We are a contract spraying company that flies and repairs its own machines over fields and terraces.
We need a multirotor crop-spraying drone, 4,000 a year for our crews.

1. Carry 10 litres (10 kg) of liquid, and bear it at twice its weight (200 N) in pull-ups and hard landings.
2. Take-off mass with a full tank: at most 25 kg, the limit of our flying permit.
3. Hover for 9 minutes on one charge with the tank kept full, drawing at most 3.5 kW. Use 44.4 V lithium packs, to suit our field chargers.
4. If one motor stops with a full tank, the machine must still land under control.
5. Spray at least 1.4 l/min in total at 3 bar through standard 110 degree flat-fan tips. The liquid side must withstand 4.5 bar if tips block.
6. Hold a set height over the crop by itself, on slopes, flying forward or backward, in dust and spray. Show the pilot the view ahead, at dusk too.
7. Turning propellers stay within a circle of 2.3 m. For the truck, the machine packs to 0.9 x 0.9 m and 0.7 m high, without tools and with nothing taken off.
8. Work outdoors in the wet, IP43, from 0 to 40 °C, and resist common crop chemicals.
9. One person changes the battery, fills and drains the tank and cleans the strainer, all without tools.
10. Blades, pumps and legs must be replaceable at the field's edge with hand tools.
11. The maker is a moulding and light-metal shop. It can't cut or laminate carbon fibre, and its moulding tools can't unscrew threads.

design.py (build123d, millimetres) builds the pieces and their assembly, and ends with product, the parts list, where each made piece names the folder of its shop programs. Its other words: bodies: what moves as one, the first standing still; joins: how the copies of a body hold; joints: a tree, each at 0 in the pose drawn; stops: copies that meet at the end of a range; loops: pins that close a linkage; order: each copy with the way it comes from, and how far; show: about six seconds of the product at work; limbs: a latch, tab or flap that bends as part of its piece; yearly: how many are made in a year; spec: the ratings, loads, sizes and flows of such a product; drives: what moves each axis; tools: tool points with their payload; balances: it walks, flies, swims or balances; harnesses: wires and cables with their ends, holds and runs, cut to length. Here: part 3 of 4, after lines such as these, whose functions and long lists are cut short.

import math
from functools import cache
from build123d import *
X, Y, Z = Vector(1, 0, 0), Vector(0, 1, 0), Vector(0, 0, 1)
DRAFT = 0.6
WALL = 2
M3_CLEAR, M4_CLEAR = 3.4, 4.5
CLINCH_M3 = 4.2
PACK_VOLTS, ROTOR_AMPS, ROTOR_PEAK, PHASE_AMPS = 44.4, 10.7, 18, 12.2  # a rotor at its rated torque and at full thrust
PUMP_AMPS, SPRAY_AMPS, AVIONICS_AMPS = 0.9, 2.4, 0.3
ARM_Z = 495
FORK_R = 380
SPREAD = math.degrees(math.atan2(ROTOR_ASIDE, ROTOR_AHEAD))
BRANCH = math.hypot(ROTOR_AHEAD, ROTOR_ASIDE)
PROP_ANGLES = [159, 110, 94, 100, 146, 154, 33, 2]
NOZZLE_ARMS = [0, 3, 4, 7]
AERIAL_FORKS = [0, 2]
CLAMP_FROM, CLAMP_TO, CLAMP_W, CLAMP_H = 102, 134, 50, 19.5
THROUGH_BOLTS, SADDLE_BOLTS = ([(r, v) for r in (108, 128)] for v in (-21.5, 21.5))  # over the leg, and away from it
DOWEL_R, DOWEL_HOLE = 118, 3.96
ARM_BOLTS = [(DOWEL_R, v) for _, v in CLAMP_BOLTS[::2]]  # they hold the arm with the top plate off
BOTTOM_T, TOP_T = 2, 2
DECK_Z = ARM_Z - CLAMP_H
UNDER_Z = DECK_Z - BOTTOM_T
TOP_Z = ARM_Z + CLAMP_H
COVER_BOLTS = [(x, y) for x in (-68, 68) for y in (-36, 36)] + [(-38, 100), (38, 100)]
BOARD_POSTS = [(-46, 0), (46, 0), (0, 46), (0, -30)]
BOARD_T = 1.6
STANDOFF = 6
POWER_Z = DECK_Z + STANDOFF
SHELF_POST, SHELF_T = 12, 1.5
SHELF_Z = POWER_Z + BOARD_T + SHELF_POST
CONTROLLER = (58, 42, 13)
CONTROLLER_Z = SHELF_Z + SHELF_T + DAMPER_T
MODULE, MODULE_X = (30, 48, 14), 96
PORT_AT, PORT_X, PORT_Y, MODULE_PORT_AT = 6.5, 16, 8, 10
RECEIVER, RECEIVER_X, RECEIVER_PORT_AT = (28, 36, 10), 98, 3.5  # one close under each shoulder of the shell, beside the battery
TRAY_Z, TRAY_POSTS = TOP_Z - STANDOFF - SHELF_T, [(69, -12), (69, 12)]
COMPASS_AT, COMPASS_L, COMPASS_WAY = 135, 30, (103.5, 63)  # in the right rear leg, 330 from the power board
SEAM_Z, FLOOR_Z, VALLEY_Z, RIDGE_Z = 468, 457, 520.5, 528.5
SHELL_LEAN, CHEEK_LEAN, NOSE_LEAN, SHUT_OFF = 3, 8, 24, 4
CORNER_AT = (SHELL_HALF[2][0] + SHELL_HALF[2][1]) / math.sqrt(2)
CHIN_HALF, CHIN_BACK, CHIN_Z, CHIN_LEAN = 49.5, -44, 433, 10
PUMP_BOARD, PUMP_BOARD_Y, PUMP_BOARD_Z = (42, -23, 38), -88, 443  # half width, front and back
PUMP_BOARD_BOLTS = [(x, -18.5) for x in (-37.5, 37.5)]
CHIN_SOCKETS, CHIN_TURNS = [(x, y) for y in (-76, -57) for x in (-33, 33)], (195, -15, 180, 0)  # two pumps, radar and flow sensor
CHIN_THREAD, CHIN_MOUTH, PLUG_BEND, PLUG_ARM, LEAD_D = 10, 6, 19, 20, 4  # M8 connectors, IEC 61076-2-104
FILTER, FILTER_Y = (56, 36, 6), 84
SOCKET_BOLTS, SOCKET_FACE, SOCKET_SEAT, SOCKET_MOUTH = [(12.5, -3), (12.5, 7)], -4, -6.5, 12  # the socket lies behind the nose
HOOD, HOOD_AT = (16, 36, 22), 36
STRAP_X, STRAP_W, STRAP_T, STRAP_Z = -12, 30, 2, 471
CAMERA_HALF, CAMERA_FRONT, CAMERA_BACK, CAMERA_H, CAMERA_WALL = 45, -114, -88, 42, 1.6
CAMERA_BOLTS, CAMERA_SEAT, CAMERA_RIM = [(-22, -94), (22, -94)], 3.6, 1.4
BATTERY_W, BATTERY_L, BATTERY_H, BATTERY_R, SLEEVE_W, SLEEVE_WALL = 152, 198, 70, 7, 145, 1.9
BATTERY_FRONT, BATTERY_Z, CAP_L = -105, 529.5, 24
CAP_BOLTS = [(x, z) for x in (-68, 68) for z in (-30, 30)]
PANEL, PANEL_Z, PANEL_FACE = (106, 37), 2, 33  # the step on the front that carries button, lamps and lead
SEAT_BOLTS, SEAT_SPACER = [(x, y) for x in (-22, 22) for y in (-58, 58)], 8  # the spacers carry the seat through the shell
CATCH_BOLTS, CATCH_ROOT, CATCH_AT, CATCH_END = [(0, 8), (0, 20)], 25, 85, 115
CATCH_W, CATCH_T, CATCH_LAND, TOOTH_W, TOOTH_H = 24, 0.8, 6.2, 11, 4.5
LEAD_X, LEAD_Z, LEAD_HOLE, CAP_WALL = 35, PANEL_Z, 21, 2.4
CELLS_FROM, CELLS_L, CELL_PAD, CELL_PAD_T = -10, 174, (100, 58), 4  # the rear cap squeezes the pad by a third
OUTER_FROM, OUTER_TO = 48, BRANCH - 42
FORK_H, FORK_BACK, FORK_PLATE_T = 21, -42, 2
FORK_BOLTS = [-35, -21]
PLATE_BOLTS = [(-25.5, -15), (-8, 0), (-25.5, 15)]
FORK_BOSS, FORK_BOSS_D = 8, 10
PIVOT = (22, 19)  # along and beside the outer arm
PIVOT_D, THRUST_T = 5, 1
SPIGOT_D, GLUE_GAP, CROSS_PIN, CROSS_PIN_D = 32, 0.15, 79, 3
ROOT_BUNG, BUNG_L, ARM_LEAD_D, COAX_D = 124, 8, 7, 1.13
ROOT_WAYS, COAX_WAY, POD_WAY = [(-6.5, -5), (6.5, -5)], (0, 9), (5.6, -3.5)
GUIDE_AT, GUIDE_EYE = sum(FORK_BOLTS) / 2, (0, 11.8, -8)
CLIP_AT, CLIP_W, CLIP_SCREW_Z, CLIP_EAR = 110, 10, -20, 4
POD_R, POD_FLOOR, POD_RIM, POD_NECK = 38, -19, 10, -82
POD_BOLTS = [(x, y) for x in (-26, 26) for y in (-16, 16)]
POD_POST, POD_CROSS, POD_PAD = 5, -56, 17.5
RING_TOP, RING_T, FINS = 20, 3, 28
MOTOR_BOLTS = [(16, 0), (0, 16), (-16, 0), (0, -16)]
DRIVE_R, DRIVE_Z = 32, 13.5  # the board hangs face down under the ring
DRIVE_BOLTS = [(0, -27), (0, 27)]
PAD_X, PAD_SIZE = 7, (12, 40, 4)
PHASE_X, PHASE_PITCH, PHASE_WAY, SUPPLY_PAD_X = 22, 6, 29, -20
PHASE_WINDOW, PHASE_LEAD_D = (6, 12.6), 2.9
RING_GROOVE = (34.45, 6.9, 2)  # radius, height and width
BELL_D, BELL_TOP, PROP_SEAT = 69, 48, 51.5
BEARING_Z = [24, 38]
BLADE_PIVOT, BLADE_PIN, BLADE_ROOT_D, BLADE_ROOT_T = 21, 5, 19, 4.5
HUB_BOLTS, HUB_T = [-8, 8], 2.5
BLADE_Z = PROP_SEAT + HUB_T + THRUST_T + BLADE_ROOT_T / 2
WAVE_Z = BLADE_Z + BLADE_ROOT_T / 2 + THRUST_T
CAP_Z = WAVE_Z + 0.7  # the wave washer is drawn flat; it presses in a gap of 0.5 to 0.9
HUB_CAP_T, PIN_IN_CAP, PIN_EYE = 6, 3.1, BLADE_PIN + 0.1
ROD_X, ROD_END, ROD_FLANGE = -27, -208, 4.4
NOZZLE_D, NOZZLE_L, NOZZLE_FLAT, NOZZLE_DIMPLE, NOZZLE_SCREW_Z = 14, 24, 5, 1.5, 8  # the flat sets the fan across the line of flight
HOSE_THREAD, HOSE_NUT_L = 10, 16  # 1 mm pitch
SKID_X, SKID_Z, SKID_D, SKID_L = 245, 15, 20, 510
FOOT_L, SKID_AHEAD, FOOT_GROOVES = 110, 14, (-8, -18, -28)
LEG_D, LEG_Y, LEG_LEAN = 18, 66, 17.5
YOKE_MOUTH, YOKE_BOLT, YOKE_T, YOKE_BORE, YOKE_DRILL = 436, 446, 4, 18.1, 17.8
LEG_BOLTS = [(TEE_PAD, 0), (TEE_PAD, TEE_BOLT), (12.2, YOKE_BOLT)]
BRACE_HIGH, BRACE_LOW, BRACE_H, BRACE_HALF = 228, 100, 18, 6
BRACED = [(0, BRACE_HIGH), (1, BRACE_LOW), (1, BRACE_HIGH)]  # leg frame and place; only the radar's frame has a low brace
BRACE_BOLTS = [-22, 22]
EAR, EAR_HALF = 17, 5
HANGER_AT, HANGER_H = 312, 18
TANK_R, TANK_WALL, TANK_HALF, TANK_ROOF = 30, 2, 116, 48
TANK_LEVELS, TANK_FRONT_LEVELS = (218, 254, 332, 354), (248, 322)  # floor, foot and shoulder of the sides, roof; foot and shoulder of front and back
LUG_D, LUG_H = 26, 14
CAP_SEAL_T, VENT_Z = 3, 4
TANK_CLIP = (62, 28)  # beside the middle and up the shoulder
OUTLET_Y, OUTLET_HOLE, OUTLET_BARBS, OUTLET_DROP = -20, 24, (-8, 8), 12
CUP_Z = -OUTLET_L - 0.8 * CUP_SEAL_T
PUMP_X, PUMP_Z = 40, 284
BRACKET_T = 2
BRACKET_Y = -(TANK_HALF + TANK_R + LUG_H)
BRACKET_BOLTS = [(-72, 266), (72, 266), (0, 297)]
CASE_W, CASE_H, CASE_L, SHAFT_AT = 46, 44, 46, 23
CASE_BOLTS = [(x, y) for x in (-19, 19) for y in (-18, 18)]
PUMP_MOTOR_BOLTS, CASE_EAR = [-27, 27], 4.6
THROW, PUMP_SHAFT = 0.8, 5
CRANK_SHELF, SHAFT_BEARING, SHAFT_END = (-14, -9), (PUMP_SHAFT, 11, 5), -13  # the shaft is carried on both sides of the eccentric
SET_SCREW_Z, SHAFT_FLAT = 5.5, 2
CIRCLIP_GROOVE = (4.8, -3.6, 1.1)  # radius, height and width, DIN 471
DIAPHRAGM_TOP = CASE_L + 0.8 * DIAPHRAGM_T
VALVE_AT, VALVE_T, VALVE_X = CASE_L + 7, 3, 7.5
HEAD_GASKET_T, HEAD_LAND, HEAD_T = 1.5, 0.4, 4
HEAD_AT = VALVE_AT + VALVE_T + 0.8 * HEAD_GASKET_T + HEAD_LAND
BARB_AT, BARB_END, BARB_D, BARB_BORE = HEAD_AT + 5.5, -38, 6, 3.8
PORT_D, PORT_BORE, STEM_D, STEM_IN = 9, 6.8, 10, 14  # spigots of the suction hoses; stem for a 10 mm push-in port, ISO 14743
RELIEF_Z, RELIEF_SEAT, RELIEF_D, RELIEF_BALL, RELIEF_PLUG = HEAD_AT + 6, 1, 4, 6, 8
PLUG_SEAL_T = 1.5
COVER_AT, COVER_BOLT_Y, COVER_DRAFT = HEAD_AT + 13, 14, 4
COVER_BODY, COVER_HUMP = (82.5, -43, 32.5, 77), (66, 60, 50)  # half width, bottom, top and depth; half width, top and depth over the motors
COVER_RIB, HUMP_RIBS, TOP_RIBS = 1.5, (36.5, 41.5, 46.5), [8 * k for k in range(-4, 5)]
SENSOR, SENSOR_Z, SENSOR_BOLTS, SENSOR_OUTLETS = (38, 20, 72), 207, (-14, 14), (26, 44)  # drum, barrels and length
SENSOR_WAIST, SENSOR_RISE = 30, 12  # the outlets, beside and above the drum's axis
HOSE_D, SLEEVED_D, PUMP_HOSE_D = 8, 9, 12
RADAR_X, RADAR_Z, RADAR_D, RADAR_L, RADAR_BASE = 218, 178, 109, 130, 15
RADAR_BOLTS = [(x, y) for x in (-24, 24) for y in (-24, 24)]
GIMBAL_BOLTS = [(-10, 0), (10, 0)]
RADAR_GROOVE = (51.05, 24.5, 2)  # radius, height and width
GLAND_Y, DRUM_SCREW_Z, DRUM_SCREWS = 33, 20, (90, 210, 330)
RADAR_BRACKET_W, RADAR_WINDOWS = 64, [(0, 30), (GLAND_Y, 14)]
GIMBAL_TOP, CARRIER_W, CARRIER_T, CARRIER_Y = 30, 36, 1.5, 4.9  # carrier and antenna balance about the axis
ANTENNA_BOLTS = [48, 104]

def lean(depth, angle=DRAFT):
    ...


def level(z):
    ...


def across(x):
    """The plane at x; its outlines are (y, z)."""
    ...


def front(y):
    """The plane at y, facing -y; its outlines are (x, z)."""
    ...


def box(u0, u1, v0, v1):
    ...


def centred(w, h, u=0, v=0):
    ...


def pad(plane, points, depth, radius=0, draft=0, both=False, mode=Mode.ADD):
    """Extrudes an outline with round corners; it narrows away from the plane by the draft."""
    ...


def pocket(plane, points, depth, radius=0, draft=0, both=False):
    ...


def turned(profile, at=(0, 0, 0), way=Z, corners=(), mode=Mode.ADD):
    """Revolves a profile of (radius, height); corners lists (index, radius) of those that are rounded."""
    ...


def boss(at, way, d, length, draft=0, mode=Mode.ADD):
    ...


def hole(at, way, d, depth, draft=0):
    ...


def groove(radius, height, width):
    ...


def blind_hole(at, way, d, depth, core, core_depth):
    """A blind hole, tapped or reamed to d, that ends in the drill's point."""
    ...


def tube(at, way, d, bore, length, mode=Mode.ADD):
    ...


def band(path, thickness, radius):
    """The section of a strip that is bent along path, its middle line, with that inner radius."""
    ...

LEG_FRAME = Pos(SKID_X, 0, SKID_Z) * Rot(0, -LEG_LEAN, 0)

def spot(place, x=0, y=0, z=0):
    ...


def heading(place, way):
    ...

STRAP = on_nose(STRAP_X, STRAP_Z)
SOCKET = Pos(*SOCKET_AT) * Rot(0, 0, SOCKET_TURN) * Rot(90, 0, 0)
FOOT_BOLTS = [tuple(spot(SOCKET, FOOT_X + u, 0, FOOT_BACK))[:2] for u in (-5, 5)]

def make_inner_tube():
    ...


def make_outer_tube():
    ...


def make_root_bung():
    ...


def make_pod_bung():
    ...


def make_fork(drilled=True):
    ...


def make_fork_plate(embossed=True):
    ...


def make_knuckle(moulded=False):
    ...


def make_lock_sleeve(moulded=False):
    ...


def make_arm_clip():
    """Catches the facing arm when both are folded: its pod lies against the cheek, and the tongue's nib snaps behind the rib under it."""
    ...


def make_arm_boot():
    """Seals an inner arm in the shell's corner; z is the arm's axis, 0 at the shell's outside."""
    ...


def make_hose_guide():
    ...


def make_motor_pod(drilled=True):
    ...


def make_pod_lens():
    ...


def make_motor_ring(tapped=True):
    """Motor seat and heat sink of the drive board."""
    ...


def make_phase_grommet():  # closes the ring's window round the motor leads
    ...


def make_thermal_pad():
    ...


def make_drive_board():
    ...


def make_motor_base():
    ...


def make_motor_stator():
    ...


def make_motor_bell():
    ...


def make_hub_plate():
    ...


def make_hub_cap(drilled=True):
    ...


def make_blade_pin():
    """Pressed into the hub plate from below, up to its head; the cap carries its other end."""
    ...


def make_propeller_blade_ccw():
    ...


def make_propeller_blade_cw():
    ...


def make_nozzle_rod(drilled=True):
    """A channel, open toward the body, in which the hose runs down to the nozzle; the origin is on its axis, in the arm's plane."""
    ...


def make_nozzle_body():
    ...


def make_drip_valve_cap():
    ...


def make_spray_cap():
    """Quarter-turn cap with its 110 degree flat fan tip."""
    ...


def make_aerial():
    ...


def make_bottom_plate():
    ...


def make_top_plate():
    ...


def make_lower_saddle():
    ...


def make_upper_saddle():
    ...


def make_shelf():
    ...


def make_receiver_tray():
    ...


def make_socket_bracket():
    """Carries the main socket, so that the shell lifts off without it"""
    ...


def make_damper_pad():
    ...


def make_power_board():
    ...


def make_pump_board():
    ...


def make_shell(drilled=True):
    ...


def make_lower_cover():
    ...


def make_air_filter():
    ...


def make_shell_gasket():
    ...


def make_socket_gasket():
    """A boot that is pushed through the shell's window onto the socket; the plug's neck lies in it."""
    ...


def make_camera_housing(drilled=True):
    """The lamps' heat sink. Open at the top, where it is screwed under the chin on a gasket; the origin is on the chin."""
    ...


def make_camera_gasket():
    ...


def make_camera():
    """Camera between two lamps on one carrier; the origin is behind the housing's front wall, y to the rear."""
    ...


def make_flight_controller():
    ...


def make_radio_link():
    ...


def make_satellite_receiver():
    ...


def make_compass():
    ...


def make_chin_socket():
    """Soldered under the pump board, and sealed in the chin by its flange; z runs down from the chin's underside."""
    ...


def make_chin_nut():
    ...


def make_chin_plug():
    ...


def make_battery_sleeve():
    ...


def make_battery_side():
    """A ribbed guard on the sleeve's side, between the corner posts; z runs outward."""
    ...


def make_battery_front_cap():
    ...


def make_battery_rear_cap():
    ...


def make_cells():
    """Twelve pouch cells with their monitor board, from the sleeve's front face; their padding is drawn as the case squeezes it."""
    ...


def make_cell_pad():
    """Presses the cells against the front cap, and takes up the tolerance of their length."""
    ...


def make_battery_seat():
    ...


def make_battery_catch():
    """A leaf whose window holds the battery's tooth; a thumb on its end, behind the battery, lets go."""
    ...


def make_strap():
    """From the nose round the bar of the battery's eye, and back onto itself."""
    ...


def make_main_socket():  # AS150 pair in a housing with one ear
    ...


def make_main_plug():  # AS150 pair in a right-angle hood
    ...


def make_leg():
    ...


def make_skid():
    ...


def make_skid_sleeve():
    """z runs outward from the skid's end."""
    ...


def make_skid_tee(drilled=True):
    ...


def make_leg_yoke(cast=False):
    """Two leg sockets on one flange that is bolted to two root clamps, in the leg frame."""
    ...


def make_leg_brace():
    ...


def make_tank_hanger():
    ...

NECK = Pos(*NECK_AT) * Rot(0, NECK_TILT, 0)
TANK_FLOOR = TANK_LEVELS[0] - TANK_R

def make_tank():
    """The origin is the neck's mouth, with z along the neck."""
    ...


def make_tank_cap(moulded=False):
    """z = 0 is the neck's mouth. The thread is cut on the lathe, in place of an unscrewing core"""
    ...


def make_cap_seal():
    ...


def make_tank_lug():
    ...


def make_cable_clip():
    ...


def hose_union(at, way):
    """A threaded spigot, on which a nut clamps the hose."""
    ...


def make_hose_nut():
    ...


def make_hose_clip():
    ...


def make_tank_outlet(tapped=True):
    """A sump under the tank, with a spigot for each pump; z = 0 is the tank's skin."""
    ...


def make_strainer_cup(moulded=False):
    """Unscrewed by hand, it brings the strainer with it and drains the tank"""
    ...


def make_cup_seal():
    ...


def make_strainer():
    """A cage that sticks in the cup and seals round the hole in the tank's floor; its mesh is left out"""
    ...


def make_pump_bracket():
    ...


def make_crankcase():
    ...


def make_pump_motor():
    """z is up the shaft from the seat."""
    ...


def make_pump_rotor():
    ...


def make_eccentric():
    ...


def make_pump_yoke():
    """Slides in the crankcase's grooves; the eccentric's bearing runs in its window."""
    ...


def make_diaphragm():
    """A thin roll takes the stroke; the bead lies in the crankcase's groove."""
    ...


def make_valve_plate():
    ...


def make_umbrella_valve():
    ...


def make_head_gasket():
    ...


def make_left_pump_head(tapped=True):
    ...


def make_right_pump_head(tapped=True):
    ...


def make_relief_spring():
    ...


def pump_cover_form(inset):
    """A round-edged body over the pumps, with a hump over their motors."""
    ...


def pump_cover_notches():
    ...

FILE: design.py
def make_pump_cover():
    half, top, depth = COVER_HUMP
    with BuildPart() as hollow:
        add(pump_cover_form(WALL))
        for side in (-1, 1):  # cups for the screws
            hole((side * PUMP_X, COVER_BOLT_Y, COVER_AT), Z, 10, 8, -3)
    with BuildPart() as part:
        add(pump_cover_form(0))
        for y in HUMP_RIBS:
            pad(level(depth - 0.5), centred(2 * half - 28, 2, 0, y), COVER_RIB + 0.5, draft=12)
        for x in TOP_RIBS:
            pad(level(0), box(x - 1.3, x + 1.3, top - 3, top + COVER_RIB - 0.5), depth - 10, draft=DRAFT)
        add(hollow.part, mode=Mode.SUBTRACT)
        add(pump_cover_notches(), mode=Mode.SUBTRACT)
        for side in (-1, 1):
            hole((side * PUMP_X, COVER_BOLT_Y, COVER_AT), Z, M3_CLEAR, WALL)
            hole((side * PUMP_X, COVER_BOLT_Y, COVER_AT + WALL), Z, 6.6, 8, -3)
    return part.part


def make_flow_sensor():
    """Twin flow and pressure sensor: two push-in inlets for the pumps' stems; one feeds the front outlets at both sides, the other the rear ones."""
    drum, barrel, length = SENSOR
    with BuildPart() as part:
        pad(level(0), centred(40, 24), 16, 8)
        turned([(0, 14), (drum / 2 - 2, 14), (drum / 2 - 2, length - 5), (drum / 2, length - 5), (drum / 2, length), (9, length), (7, length + 5), (0, length + 5)])
        for z in range(18, 60, 8):  # ribs round the drum
            boss((0, 0, z), Z, drum, 2)
        with Locations((0, 0, length + 1)), PolarLocations(drum / 2 - 5, 4, 45):  # screws of the lid
            Cylinder(2.75, 2)
        for side in (-1, 1):
            boss((side * (SENSOR_WAIST - barrel / 2 - 1), SENSOR_RISE, 17), Z, barrel, 37)
            boss((0, 0, BARB_AT), X * side, 15, PUMP_X - 1.5)
            inlet, stem = Vector(side * (PUMP_X - VALVE_X), 0, BARB_AT), PUMP_Z + BARB_END - SENSOR_Z
            turned([(0, 0), (5.2, 0), (5.2, stem - 4), (7, stem - 2), (7, stem + STEM_IN), (STEM_D / 2 + 0.1, stem + STEM_IN), (STEM_D / 2 + 0.1, stem), (0, stem)], inlet, Y)
            hole(inlet, Y, PORT_BORE, stem)
            for z in SENSOR_OUTLETS:
                boss((side * SENSOR_WAIST, SENSOR_RISE, z), X * -side, 14, 8)
                hose_union((side * SENSOR_WAIST, SENSOR_RISE, z), X * side)
                hole((side * (SENSOR_WAIST - 6), SENSOR_RISE, z), X * side, BARB_BORE, HOSE_NUT_L + 6)
        for x in SENSOR_BOLTS:
            hole((x, 0, 0), Z, 3, 8)
    return part.part


# ---------------------------------------------------------------- radar: z runs outward from its bracket, y is up


def radar_bracket_path():
    """The middle line of the bracket as (distance from the centre, height): low brace, seat, shelf, high brace."""
    off = BRACE_HALF + BRACKET_T / 2
    low, high = spot(LEG_FRAME, off, 0, BRACE_LOW - 8), spot(LEG_FRAME, off, 0, BRACE_HIGH + 8)
    seat, shelf = RADAR_X - BRACKET_T / 2, RADAR_Z + 46
    return [(low.X, low.Z), (seat, low.Z + (low.X - seat) / lean(1, LEG_LEAN)), (seat, shelf), (high.X + lean(high.Z - shelf, LEG_LEAN), shelf), (high.X, high.Z)]


def make_radar_bracket():
    with BuildPart() as part:
        pad(front(0), band(radar_bracket_path(), BRACKET_T, BRACKET_T), RADAR_BRACKET_W / 2, both=True)
        for y, z in RADAR_BOLTS:
            hole((RADAR_X, y, RADAR_Z + z), -X, M3_CLEAR, BRACKET_T)
        for z, d in RADAR_WINDOWS:
            hole((RADAR_X, 0, RADAR_Z + z), -X, d, BRACKET_T)
        for s in (BRACE_LOW, BRACE_HIGH):
            for y in BRACE_BOLTS:
                hole(spot(LEG_FRAME, BRACE_HALF - 1, y, s), heading(LEG_FRAME, X), M3_CLEAR, 4)
    return part.part


def make_radar_base(tapped=True):
    r = RADAR_D / 2
    with BuildPart() as part:
        turned([(0, 0), (45, 0), (r - 0.5, RADAR_BASE - 2.5), (r - 0.4, RADAR_BASE), (r - 2.2, RADAR_BASE), (r - 2.4, 27.4), (r - 2.9, 28), (r - 5, 28), (r - 5.3, RADAR_BASE - 3), (43, 3), (0, 3)])
        for x, y in RADAR_BOLTS:
            boss((x, y, 2), Z, 7.5, 10, 2)
        boss((0, GLAND_Y, 2), Z, 13, 4, 2)
        hole((0, GLAND_Y, 6), -Z, 6.4, 3, 2)
        for angle in DRUM_SCREWS:  # lugs that keep the screw holes blind
            pad(Plane(Rot(0, 0, angle) * Pos(0, 0, 2)), box(43.5, 51, -3.1, 3.1), DRUM_SCREW_Z + 1.5, draft=DRAFT)
        turned([(45, 0), (r, 0), (r - 0.5, RADAR_BASE - 2.5)], mode=Mode.SUBTRACT)
        if tapped:
            groove(*RADAR_GROOVE)
            for x, y in RADAR_BOLTS:
                blind_hole((x, y, 0), Z, 3, 7.5, 2.5, 9.5)
            for x, y in GIMBAL_BOLTS:
                hole((x, y, 0), Z, M3_CLEAR, 3)
            hole((0, GLAND_Y, 0), Z, 8, 6)
            for angle in DRUM_SCREWS:
                way = X.rotate(Axis.Z, angle)
                blind_hole(way * (r - 2) + Z * DRUM_SCREW_Z, -way, 3, 5, 2.5, 6.25)
    return part.part


def make_radar_drum(drilled=True):
    r = RADAR_D / 2
    with BuildPart() as part:
        turned([(r - WALL, RADAR_BASE), (r, RADAR_BASE), (r - 2, RADAR_L), (24, RADAR_L), (23, RADAR_L - 0.7), (0, RADAR_L - 0.7), (0, RADAR_L - 2.4), (r - 2 - WALL, RADAR_L - 2.4)], corners=[(2, 11), (7, 9)])
        for angle in DRUM_SCREWS if drilled else ():
            way = X.rotate(Axis.Z, angle)
            hole(way * (r - 4) + Z * DRUM_SCREW_Z, way, M3_CLEAR, 6)
    return part.part


def make_radar_motor():
    with BuildPart() as part:
        turned([(0, 3), (20, 3), (20, 12), (14, 12), (14, 25), (3.1, 25), (3.1, 12), (0, 12)])
        for x, y in GIMBAL_BOLTS:
            hole((x, y, 3), Z, 3, 7)
    return part.part


def make_radar_rotor():
    with BuildPart() as part:
        turned([(0, 12), (3, 12), (3, 25.4), (14.3, 25.4), (14.3, 12.6), (20, 12.6), (20, GIMBAL_TOP), (0, GIMBAL_TOP)])
        for x, y in GIMBAL_BOLTS:
            hole((x, y, GIMBAL_TOP), -Z, 3, 5)
    return part.part


def make_power_coil():
    with BuildPart() as part:
        tube((0, 0, 0), Z, 52, 40, 5)
    return part.part


def carrier_path():
    return [(-12, GIMBAL_TOP + CARRIER_T / 2), (CARRIER_Y + CARRIER_T / 2, GIMBAL_TOP + CARRIER_T / 2), (CARRIER_Y + CARRIER_T / 2, 112)]


def make_antenna_carrier():
    with BuildPart() as part:
        pad(across(0), band(carrier_path(), CARRIER_T, CARRIER_T), CARRIER_W / 2, both=True)
        for x, y in GIMBAL_BOLTS:
            hole((x, y, GIMBAL_TOP), Z, M3_CLEAR, CARRIER_T)
        for z in ANTENNA_BOLTS:
            hole((0, CARRIER_Y, z), Y, M3_CLEAR, CARRIER_T)
    return part.part


def make_radar_antenna():
    with BuildPart() as part:
        pad(front(CARRIER_Y), box(-36, 36, 42, 116), 12, 3)
        for z in ANTENNA_BOLTS:
            hole((0, CARRIER_Y, z), -Y, 3, 8)
    return part.part


# ---------------------------------------------------------------- standard parts


def hexagon(flats):
    return [tuple(Vector(flats / math.sqrt(3), 0).rotate(Axis.Z, 60 * k))[:2] for k in range(6)]


@cache
def button_screw(d, length):  # ISO 7380
    with BuildPart() as part:
        turned([(0, -length), (0.38 * d, -length), (d / 2, 0.12 * d - length), (d / 2, 0), (0.95 * d, 0), (0.95 * d, 0.1 * d), (0.75 * d, 0.36 * d), (0.42 * d, 0.55 * d), (0, 0.55 * d)])
        pocket(level(0.55 * d), hexagon(0.5 + d / 2), -0.33 * d)
    return part.part


@cache
def cap_screw(length):  # ISO 4762, M3
    with BuildPart() as part:
        turned([(0, -length), (1.15, -length), (1.5, 0.35 - length), (1.5, 0), (2.75, 0), (2.75, 2.7), (2.5, 3), (0, 3)])
        pocket(level(3), hexagon(2.5), -1.65)
    return part.part


def set_screw(length):  # ISO 4026, M3
    with BuildPart() as part:
        turned([(0, -length), (1.15, -length), (1.5, 0.35 - length), (1.5, 0), (0, 0)])
        pocket(level(0), hexagon(1.5), -1.55)
    return part.part


@cache
def tapping_screw(length):
    with BuildPart() as part:
        turned([(0, -length), (0.3, -length), (1.45, 2.3 - length), (1.45, 0), (2.75, 0), (2.75, 1.4), (1.8, 2.4), (0, 2.4)])
        pocket(level(2.4), centred(2.8, 0.7), -1.3)
        pocket(level(2.4), centred(0.7, 2.8), -1.3)
    return part.part


@cache
def lock_nut(d):  # ISO 10511
    flats, body, height = {3: (5.5, 2.4, 4), 5: (8, 4.7, 6.2)}[d]
    with BuildPart() as part:
        pad(level(0), hexagon(flats), body)
        boss((0, 0, body), Z, 0.94 * flats, height - body, 15)
        hole((0, 0, 0), Z, d, height)
    return part.part


@cache
def ring(bore, d, height):
    """A washer, standoff or ball bearing; with a negative height, an insert."""
    with BuildPart() as part:
        tube((0, 0, 0), Z, d, bore, height)
    return part.part


def dowel(d, length):  # ISO 2338
    with BuildPart() as part:
        boss((0, 0, 0), Z, d, length)
        chamfer(part.edges().filter_by(GeomType.CIRCLE), d / 10)
    return part.part


def spring_pin(d, length):  # ISO 8752
    with BuildPart() as part:
        tube((0, 0, 0), Z, d, 0.6 * d, length)
        chamfer(part.edges().filter_by(GeomType.CIRCLE).group_by(SortBy.RADIUS)[-1], d / 10)
        pocket(level(0), box(0, d, -0.15, 0.15), length)
    return part.part


def clinch_nut():  # M3
    with BuildPart() as part:
        turned([(1.5, -0.9), (CLINCH_M3 / 2, -0.9), (CLINCH_M3 / 2, 0), (3.15, 0), (3.15, 1.5), (1.5, 1.5)])
    return part.part


def make_circlip():  # DIN 471, 10 x 1
    r = CIRCLIP_GROOVE[0]
    with BuildPart() as part:
        with BuildSketch():
            with Locations((0, 0.36)):
                Circle(r + 1.44)
            with Locations((0, -6)):
                Rectangle(8.4, 6)
            Circle(r + 3.3, mode=Mode.INTERSECT)
            Circle(r, mode=Mode.SUBTRACT)
            with Locations((0, -6)):
                Rectangle(2.4, 6, mode=Mode.SUBTRACT)
            with Locations((-2.7, -6), (2.7, -6)):
                Circle(0.75, mode=Mode.SUBTRACT)
        extrude(amount=1)
    return part.part


def ball(d):
    with BuildPart() as part:
        Sphere(d / 2)
    return part.part


def screw_plug(d):  # DIN 908
    with BuildPart() as part:
        turned([(0, -8), (d / 2 - 0.6, -8), (d / 2, -7.4), (d / 2, 0), (d / 2 + 2, 0), (d / 2 + 2, 3), (0, 3)])
        pocket(level(3), hexagon(4), -4)
    return part.part


def o_ring(bore, cord):
    with BuildPart() as part:
        Torus((bore + cord) / 2, cord / 2)
    return part.part


@cache
def standoff(length, stud=0):
    """Hexagon standoff M3: tapped through, or with a stud below."""
    with BuildPart() as part:
        boss((0, 0, 0), Z, 6.49, length)
        chamfer(part.edges().filter_by(GeomType.CIRCLE), 0.44)
        pad(level(0).rotated((0, 0, 30)), hexagon(5.5), length, mode=Mode.INTERSECT)
        if stud:
            turned([(0, 0), (1.175, 0), (1.175, -0.75), (1.5, -0.75), (1.5, 0.3 - stud), (1.2, -stud), (0, -stud)])
        hole((0, 0, length), -Z, 3, 4.5 if stud else length)
    return part.part


def sleeve_grommet(hole_d, bore, panel):
    r = hole_d / 2
    with BuildPart() as part:
        turned([(bore / 2, -5), (r - 0.8, -5), (r + 1.5, -1.5), (r + 1.5, 0), (r, 0), (r, panel), (r + 0.8, panel), (r - 0.5, panel + 2), (bore / 2, panel + 2)])
    return part.part


def make_gland():
    with BuildPart() as part:
        pad(level(0), hexagon(11), 4)
        turned([(0, -5), (4, -5), (4, 4), (5.2, 4), (5.2, 10), (3.5, 13), (0, 13)])
        hole((0, 0, -5), Z, LEAD_D, 18)
    return part.part


# ---------------------------------------------------------------- places

HOME, FLIP = Location(), Rot(180, 0, 0)
TO_X, TO_NEG_X, TO_Y, TO_NEG_Y = Rot(0, 90, 0), Rot(0, -90, 0), Rot(-90, 0, 0), Rot(90, 0, 0)
ARMS = [Pos(0, 0, ARM_Z) * Rot(0, 0, 225 + 90 * k) for k in range(4)]
SADDLES = [arm * Pos(DOWEL_R, 0, 0) * Rot(0, 0, 180 * k) * Pos(-DOWEL_R, 0, 0) for k, arm in enumerate(ARMS)]
FORKS = [arm * Pos(FORK_R, 0, 0) for arm in ARMS]
HANDS = [-1, 1] * 4  # the side to which an outer arm branches and folds, and the way its rotor turns
OUTERS = [FORKS[i // 2] * Rot(0, 0, hand * SPREAD) for i, hand in enumerate(HANDS)]
KNUCKLES = [outer * (HOME if hand > 0 else FLIP) for outer, hand in zip(OUTERS, HANDS)]
PIVOTS = [outer * Pos(PIVOT[0], hand * PIVOT[1], 0) for outer, hand in zip(OUTERS, HANDS)]
CLIPS = [outer * Pos(CLIP_AT, 0, 0) * Rot(0, 0, 180) for outer in OUTERS]
PODS = [outer * Pos(BRANCH, 0, 0) for outer in OUTERS]
HUBS = [Pos(pod.position) * Rot(0, 0, angle) for pod, angle in zip(PODS, PROP_ANGLES)]

BLADES = [hub * Rot(0, 0, half) * Pos(BLADE_PIVOT, 0, 0) for hub in HUBS for half in (0, 180)]
RODS = [PODS[i] * Pos(ROD_X, 0, 0) for i in NOZZLE_ARMS]
FORK_FACE = FORK_H + FORK_PLATE_T
GUIDES = [FORKS[k] * Pos(GUIDE_AT, 0, -FORK_FACE) * Rot(0, 0, 90 - 90 * HANDS[i]) for k, i in enumerate(NOZZLE_ARMS)]
AERIALS = [FORKS[k] * Pos(FORK_BOSS, 0, -FORK_FACE - 1) for k in AERIAL_FORKS]
SIDES = [LEG_FRAME, Rot(0, 0, 180) * LEG_FRAME]
SKIDS = [SIDES[0], SIDES[1] * FLIP]
LEGS = [side * Pos(0, y, 0) for side in SIDES for y in (-LEG_Y, LEG_Y)]
BRACES = [SIDES[s] * Pos(0, 0, z) for s, z in BRACED]
HANGERS = [leg * Pos(0, 0, HANGER_AT) * turn for leg, turn in zip(LEGS, [FLIP, HOME] * 2)]
BRACKET = Pos(0, BRACKET_Y, PUMP_Z) * TO_NEG_Y
LUGS = [hanger * Pos(-EAR_HALF - LUG_H, EAR, 0) * TO_X for hanger in HANGERS] + [BRACKET * Pos(x, z - PUMP_Z, -LUG_H) for x, z in BRACKET_BOLTS]
PUMPS = [BRACKET * Pos(side * PUMP_X, 0, BRACKET_T) for side in (-1, 1)]
PUMP_MOTORS = [pump * Pos(0, CASE_H / 2, SHAFT_AT) * TO_Y for pump in PUMPS]
CRANKS = [motor * Pos(THROW, 0, -CASE_H / 2) for motor in PUMP_MOTORS]
FLOW_SENSOR = BRACKET * Pos(0, SENSOR_Z - PUMP_Z, BRACKET_T)
OUTLET = Pos(0, OUTLET_Y, TANK_FLOOR)
CUP = OUTLET * Pos(0, 0, CUP_Z)
RELIEFS = [pump * Pos(0, 0, RELIEF_Z) * turn for pump, turn in zip(PUMPS, (TO_NEG_X, TO_X))]
RELIEF_BALL_AT = RELIEF_SEAT + math.sqrt(RELIEF_BALL ** 2 - RELIEF_D ** 2) / 2
SENSOR_UNIONS = [FLOW_SENSOR * Pos(side * SENSOR_WAIST, SENSOR_RISE, z) * turn for side, turn in ((-1, TO_NEG_X), (1, TO_X)) for z in SENSOR_OUTLETS]
SPIGOTS = [place for p, side in enumerate((-1, 1))  # both ends of each suction hose
           for place in (OUTLET * Pos(OUTLET_BARBS[p], -34, -OUTLET_DROP) * TO_NEG_Y, PUMPS[p] * Pos(side * VALVE_X, BARB_END, BARB_AT) * TO_NEG_Y)]
SHOULDER = Pos(0, -TANK_HALF, TANK_FRONT_LEVELS[1]) * Rot(math.degrees(math.atan2(TANK_LEVELS[3] - TANK_FRONT_LEVELS[1], TANK_HALF - TANK_ROOF)), 0, 0)
TANK_CLIPS = [SHOULDER * Pos(side * TANK_CLIP[0], TANK_CLIP[1], TANK_R) for side in (-1, 1)]
RADAR = Plane((-RADAR_X, 0, RADAR_Z), x_dir=-Y, z_dir=-X).location
BATTERY = Pos(0, BATTERY_FRONT + CAP_L, BATTERY_Z + BATTERY_H / 2)
BATTERY_ENDS = [BATTERY, BATTERY * Pos(0, BATTERY_L - 2 * CAP_L, 0) * Rot(0, 0, 180)]
CAMERA = Pos(0, CAMERA_FRONT + CAMERA_WALL + lean(CAMERA_H / 2, 1), CHIN_Z - CAMERA_H / 2) * Rot(1, 0, 0)
CORNER_R = CORNER_AT - lean(ARM_Z - SEAM_Z, SHELL_LEAN)
BATTERY_SIDES = [end * Pos(0, BATTERY_L / 2 - CAP_L, 0) * across(SLEEVE_W / 2).location for end in BATTERY_ENDS]
TRAYS = [Rot(0, 0, 180) * Pos(0, 0, TRAY_Z), Pos(0, 0, TRAY_Z)]
RECEIVERS = [tray * Pos(RECEIVER_X, 0, SHELF_T) for tray in TRAYS]
CHIN_PORTS = [Pos(x, y, CHIN_Z) * Rot(0, 0, turn) * FLIP for (x, y), turn in zip(CHIN_SOCKETS, CHIN_TURNS)]


def placed(piece, frames, *within):
    """Copies of a piece: in each frame, at each of the places within it."""
    return [frame * place * piece for frame in frames for place in within or [HOME]]


def at(points, z, turn=HOME):
    return [Pos(x, y, z) * turn for x, y in points]


def up(z):
    return Pos(0, 0, z)


def on_x(xs):
    return [(x, 0) for x in xs]


if __name__ == "__main__":
    assembly = Compound(children=[
        up(UNDER_Z) * make_bottom_plate(),  # Bottom plate-1
        up(TOP_Z) * make_top_plate(),  # Top plate-1
        *placed(make_lower_saddle(), SADDLES),  # Lower saddle
        *placed(make_upper_saddle(), ARMS, FLIP),  # Upper saddle
        *placed(button_screw(3, 12), SADDLES, *at(SADDLE_BOLTS, UNDER_Z - YOKE_T - ARM_Z, FLIP)),  # Saddle screw, thread lock
        *placed(cap_screw(30), ARMS, *at(ARM_BOLTS, CLAMP_H)),  # Arm screw, thread lock
        *placed(cap_screw(30), SADDLES, *at(SADDLE_BOLTS, CLAMP_H + TOP_T)),  # Clamp screw, thread lock
        *placed(cap_screw(50), SADDLES, *at(THROUGH_BOLTS, CLAMP_H + TOP_T)),  # Yoke screw, thread lock
        *placed(dowel(4, 6), ARMS, Pos(DOWEL_R, 0, UNDER_Z - ARM_Z)),  # Arm dowel
        *placed(clinch_nut(), at(SEAT_BOLTS, TOP_Z, FLIP)),  # Seat nut
        *placed(standoff(STANDOFF, 6), at(BOARD_POSTS, POWER_Z, FLIP)),  # Board standoff
        *placed(button_screw(3, 6), at(BOARD_POSTS, UNDER_Z, FLIP)),  # Standoff screw, thread lock
        up(POWER_Z) * make_power_board(),  # Power board-1
        *placed(standoff(SHELF_POST), at(BOARD_POSTS, POWER_Z + BOARD_T)),  # Shelf post
        up(SHELF_Z) * make_shelf(),  # Controller shelf-1
        *placed(button_screw(3, 6), at(BOARD_POSTS, SHELF_Z + SHELF_T)),  # Shelf screw, thread lock
        up(SHELF_Z + SHELF_T) * make_damper_pad(),  # Damper pad-1
        up(CONTROLLER_Z) * make_flight_controller(),  # Flight controller-1
        Pos(-MODULE_X, 0, DECK_Z) * make_radio_link(),  # Radio link-1
        *placed(standoff(STANDOFF, 6), TRAYS, *at(TRAY_POSTS, SHELF_T)),  # Tray standoff
        *placed(button_screw(3, 6), TRAYS, *at(TRAY_POSTS, TOP_Z + TOP_T - TRAY_Z)),  # Tray screw, thread lock
        *placed(make_receiver_tray(), TRAYS),  # Receiver tray
        *placed(lock_nut(3), TRAYS, *at(TRAY_POSTS, 0, FLIP)),  # Tray nut
        *placed(make_satellite_receiver(), RECEIVERS),  # Satellite receiver
        LEGS[1] * up(COMPASS_AT) * make_compass(),  # Compass-1
        Pos(0, PUMP_BOARD_Y, PUMP_BOARD_Z) * make_pump_board(),  # Pump board-1
        *placed(tapping_screw(9.5), [Pos(0, PUMP_BOARD_Y, 0)], *at(PUMP_BOARD_BOLTS, PUMP_BOARD_Z + BOARD_T)),  # Pump board screw
        HOME * make_lower_cover(),  # Lower cover-1
        *placed(tapping_screw(9.5), at(COVER_BOLTS, DECK_Z)),  # Cover screw
        Pos(0, FILTER_Y, FLOOR_Z + WALL) * make_air_filter(),  # Air filter-1
        *placed(make_chin_socket(), CHIN_PORTS[:2]),  # Chin socket
        *placed(make_chin_socket(), CHIN_PORTS[2:]),  # Sensor socket
        *placed(make_chin_nut(), CHIN_PORTS),  # Chin socket nut
        *placed(make_chin_plug(), CHIN_PORTS[:2]),  # Chin plug
        *placed(make_chin_plug(), CHIN_PORTS[2:]),  # Sensor plug
        up(CHIN_Z - CAMERA_RIM) * make_camera_gasket(),  # Camera gasket-1
        up(CHIN_Z) * make_camera_housing(),  # Camera housing-1
        CAMERA * make_camera(),  # Camera with lamps-1
        *placed(tapping_screw(9.5), at(CAMERA_BOLTS, CHIN_Z - CAMERA_SEAT, FLIP)),  # Camera screw
        HOME * make_shell(),  # Shell-1
        up(TOP_Z + TOP_T) * make_shell_gasket(),  # Shell gasket-1
        HOME * make_socket_bracket(),  # Socket bracket-1
        *placed(button_screw(3, 10), at(FOOT_BOLTS, DECK_Z + BRACKET_T)),  # Socket bracket screw
        *placed(lock_nut(3), at(FOOT_BOLTS, UNDER_Z, FLIP)),  # Socket bracket nut
        SOCKET * make_socket_gasket(),  # Socket gasket-1
        SOCKET * make_main_socket(),  # Main socket-1
        SOCKET * make_main_plug(),  # Main plug-1
        *placed(button_screw(3, 10), [SOCKET], *at(SOCKET_BOLTS, SOCKET_FACE)),  # Socket screw
        *placed(lock_nut(3), [SOCKET], *at(SOCKET_BOLTS, SOCKET_SEAT - BRACKET_T, FLIP)),  # Socket nut
        *placed(ring(3.2, SEAT_SPACER, VALLEY_Z - TOP_Z - TOP_T), at(SEAT_BOLTS, TOP_Z + TOP_T)),  # Seat spacer
        up(VALLEY_Z) * make_battery_seat(),  # Battery seat-1
        *placed(button_screw(3, 10), at(SEAT_BOLTS, VALLEY_Z + 2)),  # Seat screw, thread lock
        up(VALLEY_Z + CATCH_LAND) * make_battery_catch(),  # Battery catch-1
        *placed(button_screw(3, 6), at(CATCH_BOLTS, VALLEY_Z + CATCH_LAND + CATCH_T)),  # Catch screw, thread lock
        BATTERY * make_battery_sleeve(),  # Battery sleeve-1
        *placed(make_battery_side(), BATTERY_SIDES),  # Battery side
        BATTERY * make_cells(),  # Battery cells-1
        BATTERY * front(CELLS_FROM + CELLS_L + CELL_PAD_T).location * make_cell_pad(),  # Cell pad-1
        BATTERY_ENDS[0] * make_battery_front_cap(),  # Battery front cap-1
        BATTERY * Pos(LEAD_X, -PANEL_FACE, LEAD_Z) * TO_Y * sleeve_grommet(LEAD_HOLE, 15, CAP_WALL),  # Battery grommet-1
        BATTERY_ENDS[1] * make_battery_rear_cap(),  # Battery rear cap-1
        *placed(tapping_screw(9.5), BATTERY_ENDS, *[Pos(x, -3, z) * TO_NEG_Y for x, z in CAP_BOLTS]),  # End cap screw
        HOME * make_strap(),  # Battery strap-1
        STRAP * up(STRAP_T) * ring(3.2, 7, 0.5),  # Strap washer-1
        STRAP * up(STRAP_T + 0.5) * button_screw(3, 10),  # Strap screw-1
        STRAP * up(-WALL) * FLIP * lock_nut(3),  # Strap nut-1
        *placed(make_inner_tube(), ARMS),  # Inner tube
        *placed(make_root_bung(), ARMS, Pos(ROOT_BUNG + BUNG_L, 0, 0) * Rot(0, 0, 180)),  # Root bung
        *placed(make_arm_boot(), ARMS, Pos(CORNER_R, 0, 0) * TO_X),  # Arm boot
        *placed(make_fork(), FORKS),  # Fork
        *placed(make_fork_plate(), FORKS, up(FORK_H), up(-FORK_H) * FLIP),  # Fork plate
        *placed(cap_screw(8), FORKS, *at(PLATE_BOLTS, FORK_FACE)),  # Plate screw, thread lock
        *placed(cap_screw(55), FORKS, *at(on_x(FORK_BOLTS), FORK_FACE)),  # Fork bolt
        *placed(lock_nut(3), FORKS, *at(on_x(FORK_BOLTS), -FORK_FACE - 2.5, FLIP)),  # Fork nut
        *placed(make_hose_guide(), GUIDES),  # Hose guide
        *placed(make_aerial(), AERIALS),  # Aerial
        *placed(button_screw(5, 55), PIVOTS, up(FORK_FACE)),  # Pivot bolt
        *placed(lock_nut(5), PIVOTS, up(-FORK_FACE) * FLIP),  # Pivot nut
        *placed(ring(5.3, 10, THRUST_T), PIVOTS, up(FORK_H - THRUST_T), up(-FORK_H)),  # Thrust washer
        *placed(make_knuckle(), KNUCKLES),  # Knuckle
        *placed(make_lock_sleeve(), OUTERS),  # Lock sleeve
        *placed(make_outer_tube(), OUTERS),  # Outer tube
        *placed(spring_pin(CROSS_PIN_D, SPIGOT_D), OUTERS, Pos(CROSS_PIN, -SPIGOT_D / 2, 0) * TO_Y),  # Knuckle pin
        *placed(make_pod_bung(), OUTERS, Pos(OUTER_TO - BUNG_L, 0, 0)),  # Pod bung
        *placed(make_arm_clip(), CLIPS),  # Arm clip
        *placed(tapping_screw(9.5), CLIPS, Pos(0, -CLIP_EAR, CLIP_SCREW_Z) * TO_NEG_Y),  # Clip screw
        *placed(make_motor_pod(), PODS),  # Motor pod
        *placed(cap_screw(40), PODS, Pos(POD_CROSS, 0, POD_PAD)),  # Pod bolt
        *placed(lock_nut(3), PODS, Pos(POD_CROSS, 0, -POD_PAD) * FLIP),  # Pod nut
        *placed(make_pod_lens(), PODS),  # Pod lens
        *placed(make_motor_ring(), PODS),  # Motor ring
        *placed(o_ring(68.6, 1.5), PODS, up(RING_GROOVE[1] + 1)),  # Pod O-ring
        *placed(button_screw(3, 30), [pod * place for i, pod in enumerate(PODS) for place in at(POD_BOLTS[2 * (i in NOZZLE_ARMS):], POD_FLOOR, FLIP)]),  # Ring screw, thread lock
        *placed(make_phase_grommet(), PODS, Pos(PHASE_WAY, 0, RING_TOP - RING_T)),  # Phase grommet
        *placed(make_thermal_pad(), PODS, Pos(PAD_X, 0, DRIVE_Z)),  # Thermal pad
        *placed(make_drive_board(), PODS, up(DRIVE_Z) * FLIP),  # Drive board
        *placed(button_screw(3, 6), PODS, *at(DRIVE_BOLTS, DRIVE_Z - BOARD_T, FLIP)),  # Drive screw, thread lock
        *placed(make_motor_base(), PODS),  # Motor base
        *placed(make_motor_stator(), PODS),  # Motor stator
        *placed(ring(8, 16, 5), PODS, *[up(z) for z in BEARING_Z]),  # Motor bearing
        *placed(make_motor_bell(), HUBS),  # Motor bell
        *placed(button_screw(3, 8), PODS, *at(MOTOR_BOLTS, RING_TOP - RING_T, FLIP)),  # Motor screw, thread lock
        *placed(make_hub_plate(), HUBS, up(PROP_SEAT)),  # Hub plate
        *placed(make_hub_cap(), HUBS, up(CAP_Z)),  # Hub cap
        *placed(button_screw(3, 20), HUBS, *at(on_x(HUB_BOLTS), CAP_Z + HUB_CAP_T)),  # Hub screw, thread lock
        *placed(make_blade_pin(), BLADES, up(PROP_SEAT)),  # Blade pin
        *placed(ring(5.3, 10, THRUST_T), BLADES, up(PROP_SEAT + HUB_T), up(WAVE_Z - THRUST_T)),  # Friction washer
        *placed(ring(5.3, 10, 0.5), BLADES, up(WAVE_Z)),  # Wave washer
        *placed(make_propeller_blade_cw(), [place for k, place in enumerate(BLADES) if HANDS[k // 2] < 0], up(BLADE_Z)),  # Propeller blade CW
        *placed(make_propeller_blade_ccw(), [place for k, place in enumerate(BLADES) if HANDS[k // 2] > 0], up(BLADE_Z)),  # Propeller blade CCW
        *placed(make_nozzle_rod(), RODS),  # Nozzle rod
        *placed(button_screw(3, 35), [PODS[i] for i in NOZZLE_ARMS], *at(POD_BOLTS[:2], POD_FLOOR - ROD_FLANGE, FLIP)),  # Rod screw, thread lock
        *placed(make_nozzle_body(), RODS, up(ROD_END)),  # Nozzle body
        *placed(make_drip_valve_cap(), RODS, up(ROD_END)),  # Drip valve cap
        *placed(make_spray_cap(), RODS, up(ROD_END)),  # Spray cap
        *placed(make_hose_nut(), RODS, up(ROD_END + NOZZLE_L)),  # Nozzle hose nut
        *placed(set_screw(6), RODS, Pos(NOZZLE_FLAT - NOZZLE_DIMPLE + 6, 0, ROD_END + NOZZLE_SCREW_Z) * TO_X),  # Nozzle screw, thread lock
        *placed(make_leg_yoke(), SIDES),  # Leg yoke
        *placed(make_leg(), LEGS),  # Leg
        *placed(make_skid_tee(), LEGS),  # Skid tee
        *placed(make_skid(), SKIDS),  # Skid
        *placed(make_skid_sleeve(), SKIDS, Pos(0, -SKID_L / 2 - SKID_AHEAD, 0) * TO_NEG_Y, Pos(0, SKID_L / 2 - SKID_AHEAD, 0) * TO_Y),  # Skid sleeve
        *placed(button_screw(3, 35), LEGS, *[Pos(r, 0, z) * TO_X for r, z in LEG_BOLTS]),  # Leg bolt
        *placed(lock_nut(3), LEGS, *[Pos(-r, 0, z) * TO_NEG_X for r, z in LEG_BOLTS]),  # Leg nut
        *placed(make_leg_brace(), BRACES),  # Leg brace
        *placed(tapping_screw(13), BRACES, *[Pos(EAR_HALF, side * (LEG_Y + EAR), 0) * TO_X for side in (-1, 1)]),  # Brace screw
        *placed(make_tank_hanger(), HANGERS),  # Tank hanger
        *placed(button_screw(4, 18), HANGERS, Pos(EAR_HALF, EAR, 0) * TO_X),  # Hanger screw, thread lock
        NECK * make_tank(),  # Tank-1
        NECK * make_tank_cap(),  # Tank cap-1
        NECK * up(-0.2 * CAP_SEAL_T) * make_cap_seal(),  # Cap seal-1
        NECK * up(VENT_Z) * FLIP * make_umbrella_valve(),  # Vent valve-1
        *placed(make_cable_clip(), TANK_CLIPS),  # Cable clip
        *placed(make_tank_lug(), LUGS),  # Tank lug
        *placed(ring(4, 5, -8), LUGS, up(LUG_H)),  # Lug insert
        OUTLET * make_tank_outlet(),  # Tank outlet-1
        CUP * make_strainer_cup(),  # Strainer cup-1
        CUP * make_cup_seal(),  # Cup seal-1
        CUP * make_strainer(),  # Outlet strainer-1
        *placed(make_hose_clip(), SPIGOTS, up(-11.5) * Rot(0, 0, 180)),  # Hose clip
        BRACKET * make_pump_bracket(),  # Pump bracket-1
        *placed(button_screw(4, 12), LUGS[4:], up(LUG_H + BRACKET_T)),  # Bracket screw, thread lock
        *placed(make_crankcase(), PUMPS),  # Crankcase
        *placed(tapping_screw(9.5), PUMPS, *at(CASE_BOLTS[::3], -BRACKET_T, FLIP)),  # Crankcase screw
        *placed(make_pump_motor(), PUMP_MOTORS),  # Pump motor
        *placed(make_pump_rotor(), PUMP_MOTORS),  # Pump motor shaft
        *placed(ring(*SHAFT_BEARING), PUMPS, Pos(0, SHAFT_END, SHAFT_AT) * TO_Y),  # Shaft bearing
        *placed(button_screw(3, 12), PUMP_MOTORS, *at(on_x(PUMP_MOTOR_BOLTS), 2.5)),  # Pump motor screw
        *placed(lock_nut(3), PUMP_MOTORS, *at(on_x(PUMP_MOTOR_BOLTS), lean(SHAFT_AT - 2) - CASE_EAR, FLIP)),  # Pump motor nut
        *placed(make_eccentric(), CRANKS),  # Eccentric
        *placed(set_screw(4), CRANKS, Pos(SHAFT_FLAT - THROW + 4, 0, SET_SCREW_Z) * TO_X),  # Eccentric screw, thread lock
        *placed(ring(10, 19, 5), CRANKS, up(-2.5)),  # Eccentric bearing
        *placed(make_circlip(), CRANKS, up(-3.5)),  # Eccentric circlip
        *placed(make_pump_yoke(), PUMPS),  # Pump yoke
        *placed(make_diaphragm(), PUMPS, up(CASE_L)),  # Diaphragm
        *placed(ring(3.2, 12, 0.8), PUMPS, up(DIAPHRAGM_TOP)),  # Diaphragm washer
        *placed(tapping_screw(9.5), PUMPS, up(DIAPHRAGM_TOP + 0.8)),  # Diaphragm screw
        *placed(make_valve_plate(), PUMPS),  # Valve plate
        *placed(make_umbrella_valve(), [pump * place for pump, s in zip(PUMPS, (-1, 1)) for place in (Pos(s * VALVE_X, 0, VALVE_AT) * FLIP, Pos(-s * VALVE_X, 0, VALVE_AT + VALVE_T))]),  # Umbrella valve
        *placed(make_head_gasket(), PUMPS, up(VALVE_AT + VALVE_T)),  # Head gasket
        PUMPS[0] * make_left_pump_head(),  # Left pump head-1
        PUMPS[1] * make_right_pump_head(),  # Right pump head-1
        *placed(ball(RELIEF_BALL), RELIEFS, up(RELIEF_BALL_AT)),  # Relief ball
        *placed(make_relief_spring(), RELIEFS, up(CASE_W / 2 + PLUG_SEAL_T - 8) * FLIP),  # Relief spring
        *placed(ring(RELIEF_PLUG + 0.2, 11.5, PLUG_SEAL_T), RELIEFS, up(CASE_W / 2)),  # Relief sealing ring
        *placed(screw_plug(RELIEF_PLUG), RELIEFS, up(CASE_W / 2 + PLUG_SEAL_T)),  # Relief plug
        *placed(tapping_screw(25), PUMPS, *at(CASE_BOLTS, HEAD_AT + HEAD_T)),  # Head screw
        BRACKET * up(BRACKET_T) * make_pump_cover(),  # Pump cover-1
        *placed(tapping_screw(9.5), PUMPS, Pos(0, COVER_BOLT_Y, COVER_AT + WALL)),  # Pump cover screw
        FLOW_SENSOR * make_flow_sensor(),  # Flow sensor-1
        *placed(make_hose_nut(), SENSOR_UNIONS),  # Sensor hose nut
        *placed(button_screw(3, 8), [FLOW_SENSOR], *at(on_x(SENSOR_BOLTS), -BRACKET_T, FLIP)),  # Sensor screw, thread lock
        Rot(0, 0, 180) * make_radar_bracket(),  # Radar bracket-1
        *placed(tapping_screw(9.5), BRACES[1:], *[Pos(BRACE_HALF + BRACKET_T, y, 0) * TO_X for y in BRACE_BOLTS]),  # Radar bracket screw
        RADAR * make_radar_base(),  # Radar base-1
        *placed(button_screw(3, 8), [RADAR], *at(RADAR_BOLTS, -BRACKET_T, FLIP)),  # Radar base screw, thread lock
        RADAR * Pos(0, GLAND_Y, 0) * FLIP * make_gland(),  # Radar gland-1
        RADAR * make_radar_motor(),  # Radar motor-1
        RADAR * make_radar_rotor(),  # Radar motor bell-1
        *placed(ring(3.2, 7, 0.5), [RADAR], *at(GIMBAL_BOLTS, -0.5)),  # Radar motor washer
        *placed(button_screw(3, 8), [RADAR], *at(GIMBAL_BOLTS, -0.5, FLIP)),  # Radar motor screw, thread lock
        *placed(make_power_coil(), [RADAR], up(7), up(13)),  # Power coil
        RADAR * make_antenna_carrier(),  # Antenna carrier-1
        *placed(button_screw(3, 6), [RADAR], *at(GIMBAL_BOLTS, GIMBAL_TOP + CARRIER_T)),  # Carrier screw, thread lock
        RADAR * make_radar_antenna(),  # Radar antenna-1
        *placed(button_screw(3, 6), [RADAR], *[Pos(0, CARRIER_Y + CARRIER_T, z) * TO_Y for z in ANTENNA_BOLTS]),  # Antenna screw, thread lock
        RADAR * up(RADAR_GROOVE[1] + 1) * o_ring(101.8, 1.5),  # Radar O-ring-1
        RADAR * make_radar_drum(),  # Radar drum-1
        *placed(button_screw(3, 6), [RADAR], *[Rot(0, 0, a) * Pos(RADAR_D / 2 - 0.07, 0, DRUM_SCREW_Z) * TO_X for a in DRUM_SCREWS]),  # Drum screw, thread lock
    ])


def one(name, k):
    return f"{name}-{k + 1}"


def some(name, count, k=0):
    """The k-th set of count copies."""
    return [one(name, k * count + j) for j in range(count)]


# ---------------------------------------------------------------- wires and hoses
# VBAT      44.4 V; 83 A in loaded hover, 88 A at rated torque, 150 A at full thrust: battery with its own protection > main plug, which is the
#           master switch > power board > eight arm leads (with the throttle wire) > drive boards > three phase leads > sensorless rotor motors
# AVIONICS  44.4 V, 0.3 A behind a 2 A fuse of its own > converters on the power board; no cable of this branch leaves the airframe
#   +12V    0.4 A: throttle lead > flight controller > radio link, behind a resettable fuse
#   +5V     0.8 A: throttle lead > flight controller, and from its current-limited ports both satellite receivers and the compass
# AUX       44.4 V, 2.4 A (4.4 A at the pumps' peak) behind an 8 A fuse: power board > pump board > a 3 A fuse for each pump cable, and 2 A for
#   +12V    1.6 A: radar cable (motor, and antenna through the coupler), camera lead and flow sensor cable, each behind a resettable fuse
#   +5V     the flight controller's second supply input, which takes over if the first fails
# The drives stop when the throttle pulses stop: by the pilot's stop command, or when the flight controller has landed by itself, without a link or on a low pack.


def end(copy, by, frame, point, out, row=None, **more):
    return {"on": copy, "by": by, "at": spot(frame, *point), "out": heading(frame, out), **({} if row is None else {"row": heading(frame, row)}), **more}


def socket(board, ref, **more):
    return {"board": board, "ref": ref, **more}


def hold(how, copy, frame, point, along):
    return {how: copy, "at": spot(frame, *point), "along": heading(frame, along)}


def led(frame, *points):
    return [spot(frame, *point) for point in points]


def harness(name, a, b, run, holds=None, cover=None, covered_to="b", **more):
    via = ["a", *run, "b"]
    k = next(k for k, stop in enumerate(via) if isinstance(stop, str) and stop == covered_to)
    runs = [{"via": via[:k + 1], "cover": cover}, *([via[k:]] if via[k + 1:] else [])] if cover else [via]
    return {"name": name, "ends": {"a": a, "b": b}, "holds": holds or {}, "runs": runs, **more}


def pin_to_pin(size, cores):
    return [[net, f"a.{k}", f"b.{k}", f"{size} {colour}", amps] for k, (net, colour, amps) in enumerate(cores, 1)]


def cable(kind, cores, pins, start="a"):
    return [{"kind": kind, "d": LEAD_D, "from": start, "to": "b", "cores": [[net, str(k + 1), str(pins[k]), colour, amps] for k, (net, colour, amps) in enumerate(cores)]}]


def supply(net, amps):
    return [(net, "red", amps), ("GND", "black", amps)]


def signals(*nets):
    return [(net, ("yellow", "green", "blue", "white", "orange", "violet", "grey", "brown")[k], 0.01) for k, net in enumerate(nets)]


def hose(colour, d=HOSE_D):
    return {"kind": f"{colour} PU hose", "d": d, "colour": colour, "from": "a", "to": "b"}


def chin_plug(k):
    kind, by = ("Chin", "M8 4") if k < 2 else ("Sensor", "M8 5")
    return end(one(f"{kind} socket", k % 2), by, CHIN_PORTS[k], (PLUG_ARM, 0, PLUG_BEND), X, drawn=one(f"{kind} plug", k % 2), keyed="pumps and sensors by their coding, left and right by the length of the lead")


HEADS = ["Left pump head-1", "Right pump head-1"]
HARNESSES = []

for i, hand in enumerate(HANDS):
    arm, pod = ARMS[i // 2], PODS[i]
    HARNESSES += [
        harness(f"Arm lead {i + 1}", socket("Power board-1", f"J{i + 1}", after=f"@arm set {i // 2 + 1}", fitted_in_place=True, keyed="by its arm's number"), socket(one("Drive board", i), "J1", out=-Z),
                [56, "root", 650, *led(arm, (240, 7 * hand, -6), (FORK_R - 16, 7 * hand, 0)), *led(OUTERS[i], (24, 2, 0), (CROSS_PIN, 0, -7)), spot(pod, -90, *POD_WAY),
                 "neck", 115, *led(pod, (-18, 9, -11), (3, 10, -12), (2, -8, -12), (-14, -5, -8))],
                {"root": {**hold("by", one("Root bung", i // 2), arm, (ROOT_BUNG + BUNG_L / 2, *ROOT_WAYS[i % 2]), X), "after": one("Root bung", i // 2)},
                 "neck": hold("by", one("Pod bung", i), OUTERS[i], (OUTER_TO - BUNG_L / 2, *POD_WAY), X)}, cover="sleeve", covered_to="neck", after=one("Pod lens", i),
                wires=[["VBAT", "a.2", "b.1", "AWG14 red silicone", ROTOR_AMPS], ["GND>RETURN", "a.1", "b.2", "AWG14 black silicone", ROTOR_AMPS], [f"PWM{i + 1}>PWM", "a.3", "b.3", "AWG24 white silicone", 0.01]]),
        harness(f"Phase leads {i + 1}", end(one("Motor base", i), "lead", pod, (PHASE_WAY, 0, RING_TOP), -Z, Y, pitch=PHASE_LEAD_D), socket(one("Drive board", i), "J2", out=-Z),
                [60, *led(pod, (31, 0, -1), (24, 0, -9), (18, 0, -1))],
                after=one("Drive board", i), wires=pin_to_pin("AWG16 silicone", [(phase, "black", PHASE_AMPS) for phase in "UVW"]))]

MAIN = supply("VBAT", round(8 * ROTOR_AMPS + SPRAY_AMPS + AVIONICS_AMPS))
AS150 = {"amps": 150, "mm2": 16}
CONTROL, PORT_Z = up(CONTROLLER_Z), CONTROLLER_Z + PORT_AT
CAN = signals("CANH", "CANL")
HARNESSES += [
    harness("Battery lead", end("Battery cells-1", "lead", BATTERY, (LEAD_X, CELLS_FROM, LEAD_Z), -Y, Z, pitch=7.8),
            end("Main socket-1", "AS150", SOCKET, (HOOD[0] / 2, 4, HOOD_AT + HOOD[2] / 2), X, Y, drawn="Main plug-1", fitted_in_place=True, **AS150), [162, (30, -136, 560), (-4, -152, 522)], cover="braid",
            wires=pin_to_pin("16 mm2 silicone", MAIN)),
    harness("Main feed", end("Main socket-1", "solder", SOCKET, (0, 0, SOCKET_SEAT - 4), -Z, Y, pitch=12), socket("Power board-1", "J9", out=Z), [75, (-35, -71, 495), (-20, -57, 506)],
            after="Main socket-1", wires=pin_to_pin("16 mm2 silicone", MAIN)),
    harness("Pump board feed", socket("Power board-1", "J10", out=Z), socket("Pump board-1", "J1"), [55, (13, -65, 493), (10, -75, 482)], after="Power board-1",
            wires=[["AUX>VBAT", "a.1", "b.2", "AWG18 red silicone", SPRAY_AMPS], ["GND", "a.2", "b.1", "AWG18 black silicone", SPRAY_AMPS]]),
    harness("Throttle lead", socket("Power board-1", "J11"), end("Flight controller-1", "JST GH 14", CONTROL, (0, CONTROLLER[1] / 2, PORT_AT), Y, -X), [80, (0, 77, 495), (0, 60, PORT_Z)],
            after="Flight controller-1", wires=pin_to_pin("AWG26", [*signals(*[f"PWM{i + 1}" for i in range(8)]), ("VOLTS", "red", 0.01), ("GND", "black", 0.05), *supply("+5V", 0.8), *supply("RADIO", 0.4)])),
    harness("Pump board link", socket("Pump board-1", "J7"), end("Flight controller-1", "JST GH 11", CONTROL, (PORT_X, -CONTROLLER[1] / 2, PORT_AT), -Y, -X), [125, (22, -102, 478), (22, -70, 503)],
            after="Flight controller-1", wires=pin_to_pin("AWG28", [*supply("+5V", 0.8), *signals("CANH", "CANL", "PUMP2", "RPM2", "PUMP1", "RPM1", "LAMP", "VIDEO"), ("GND", "black", 0.05)]))]


def side_port(side, y, pins, **more):
    return end("Flight controller-1", f"JST GH {pins}", CONTROL, (side * CONTROLLER[0] / 2, y, PORT_AT), X * side, Y, keyed="its two ends are alike", **more)
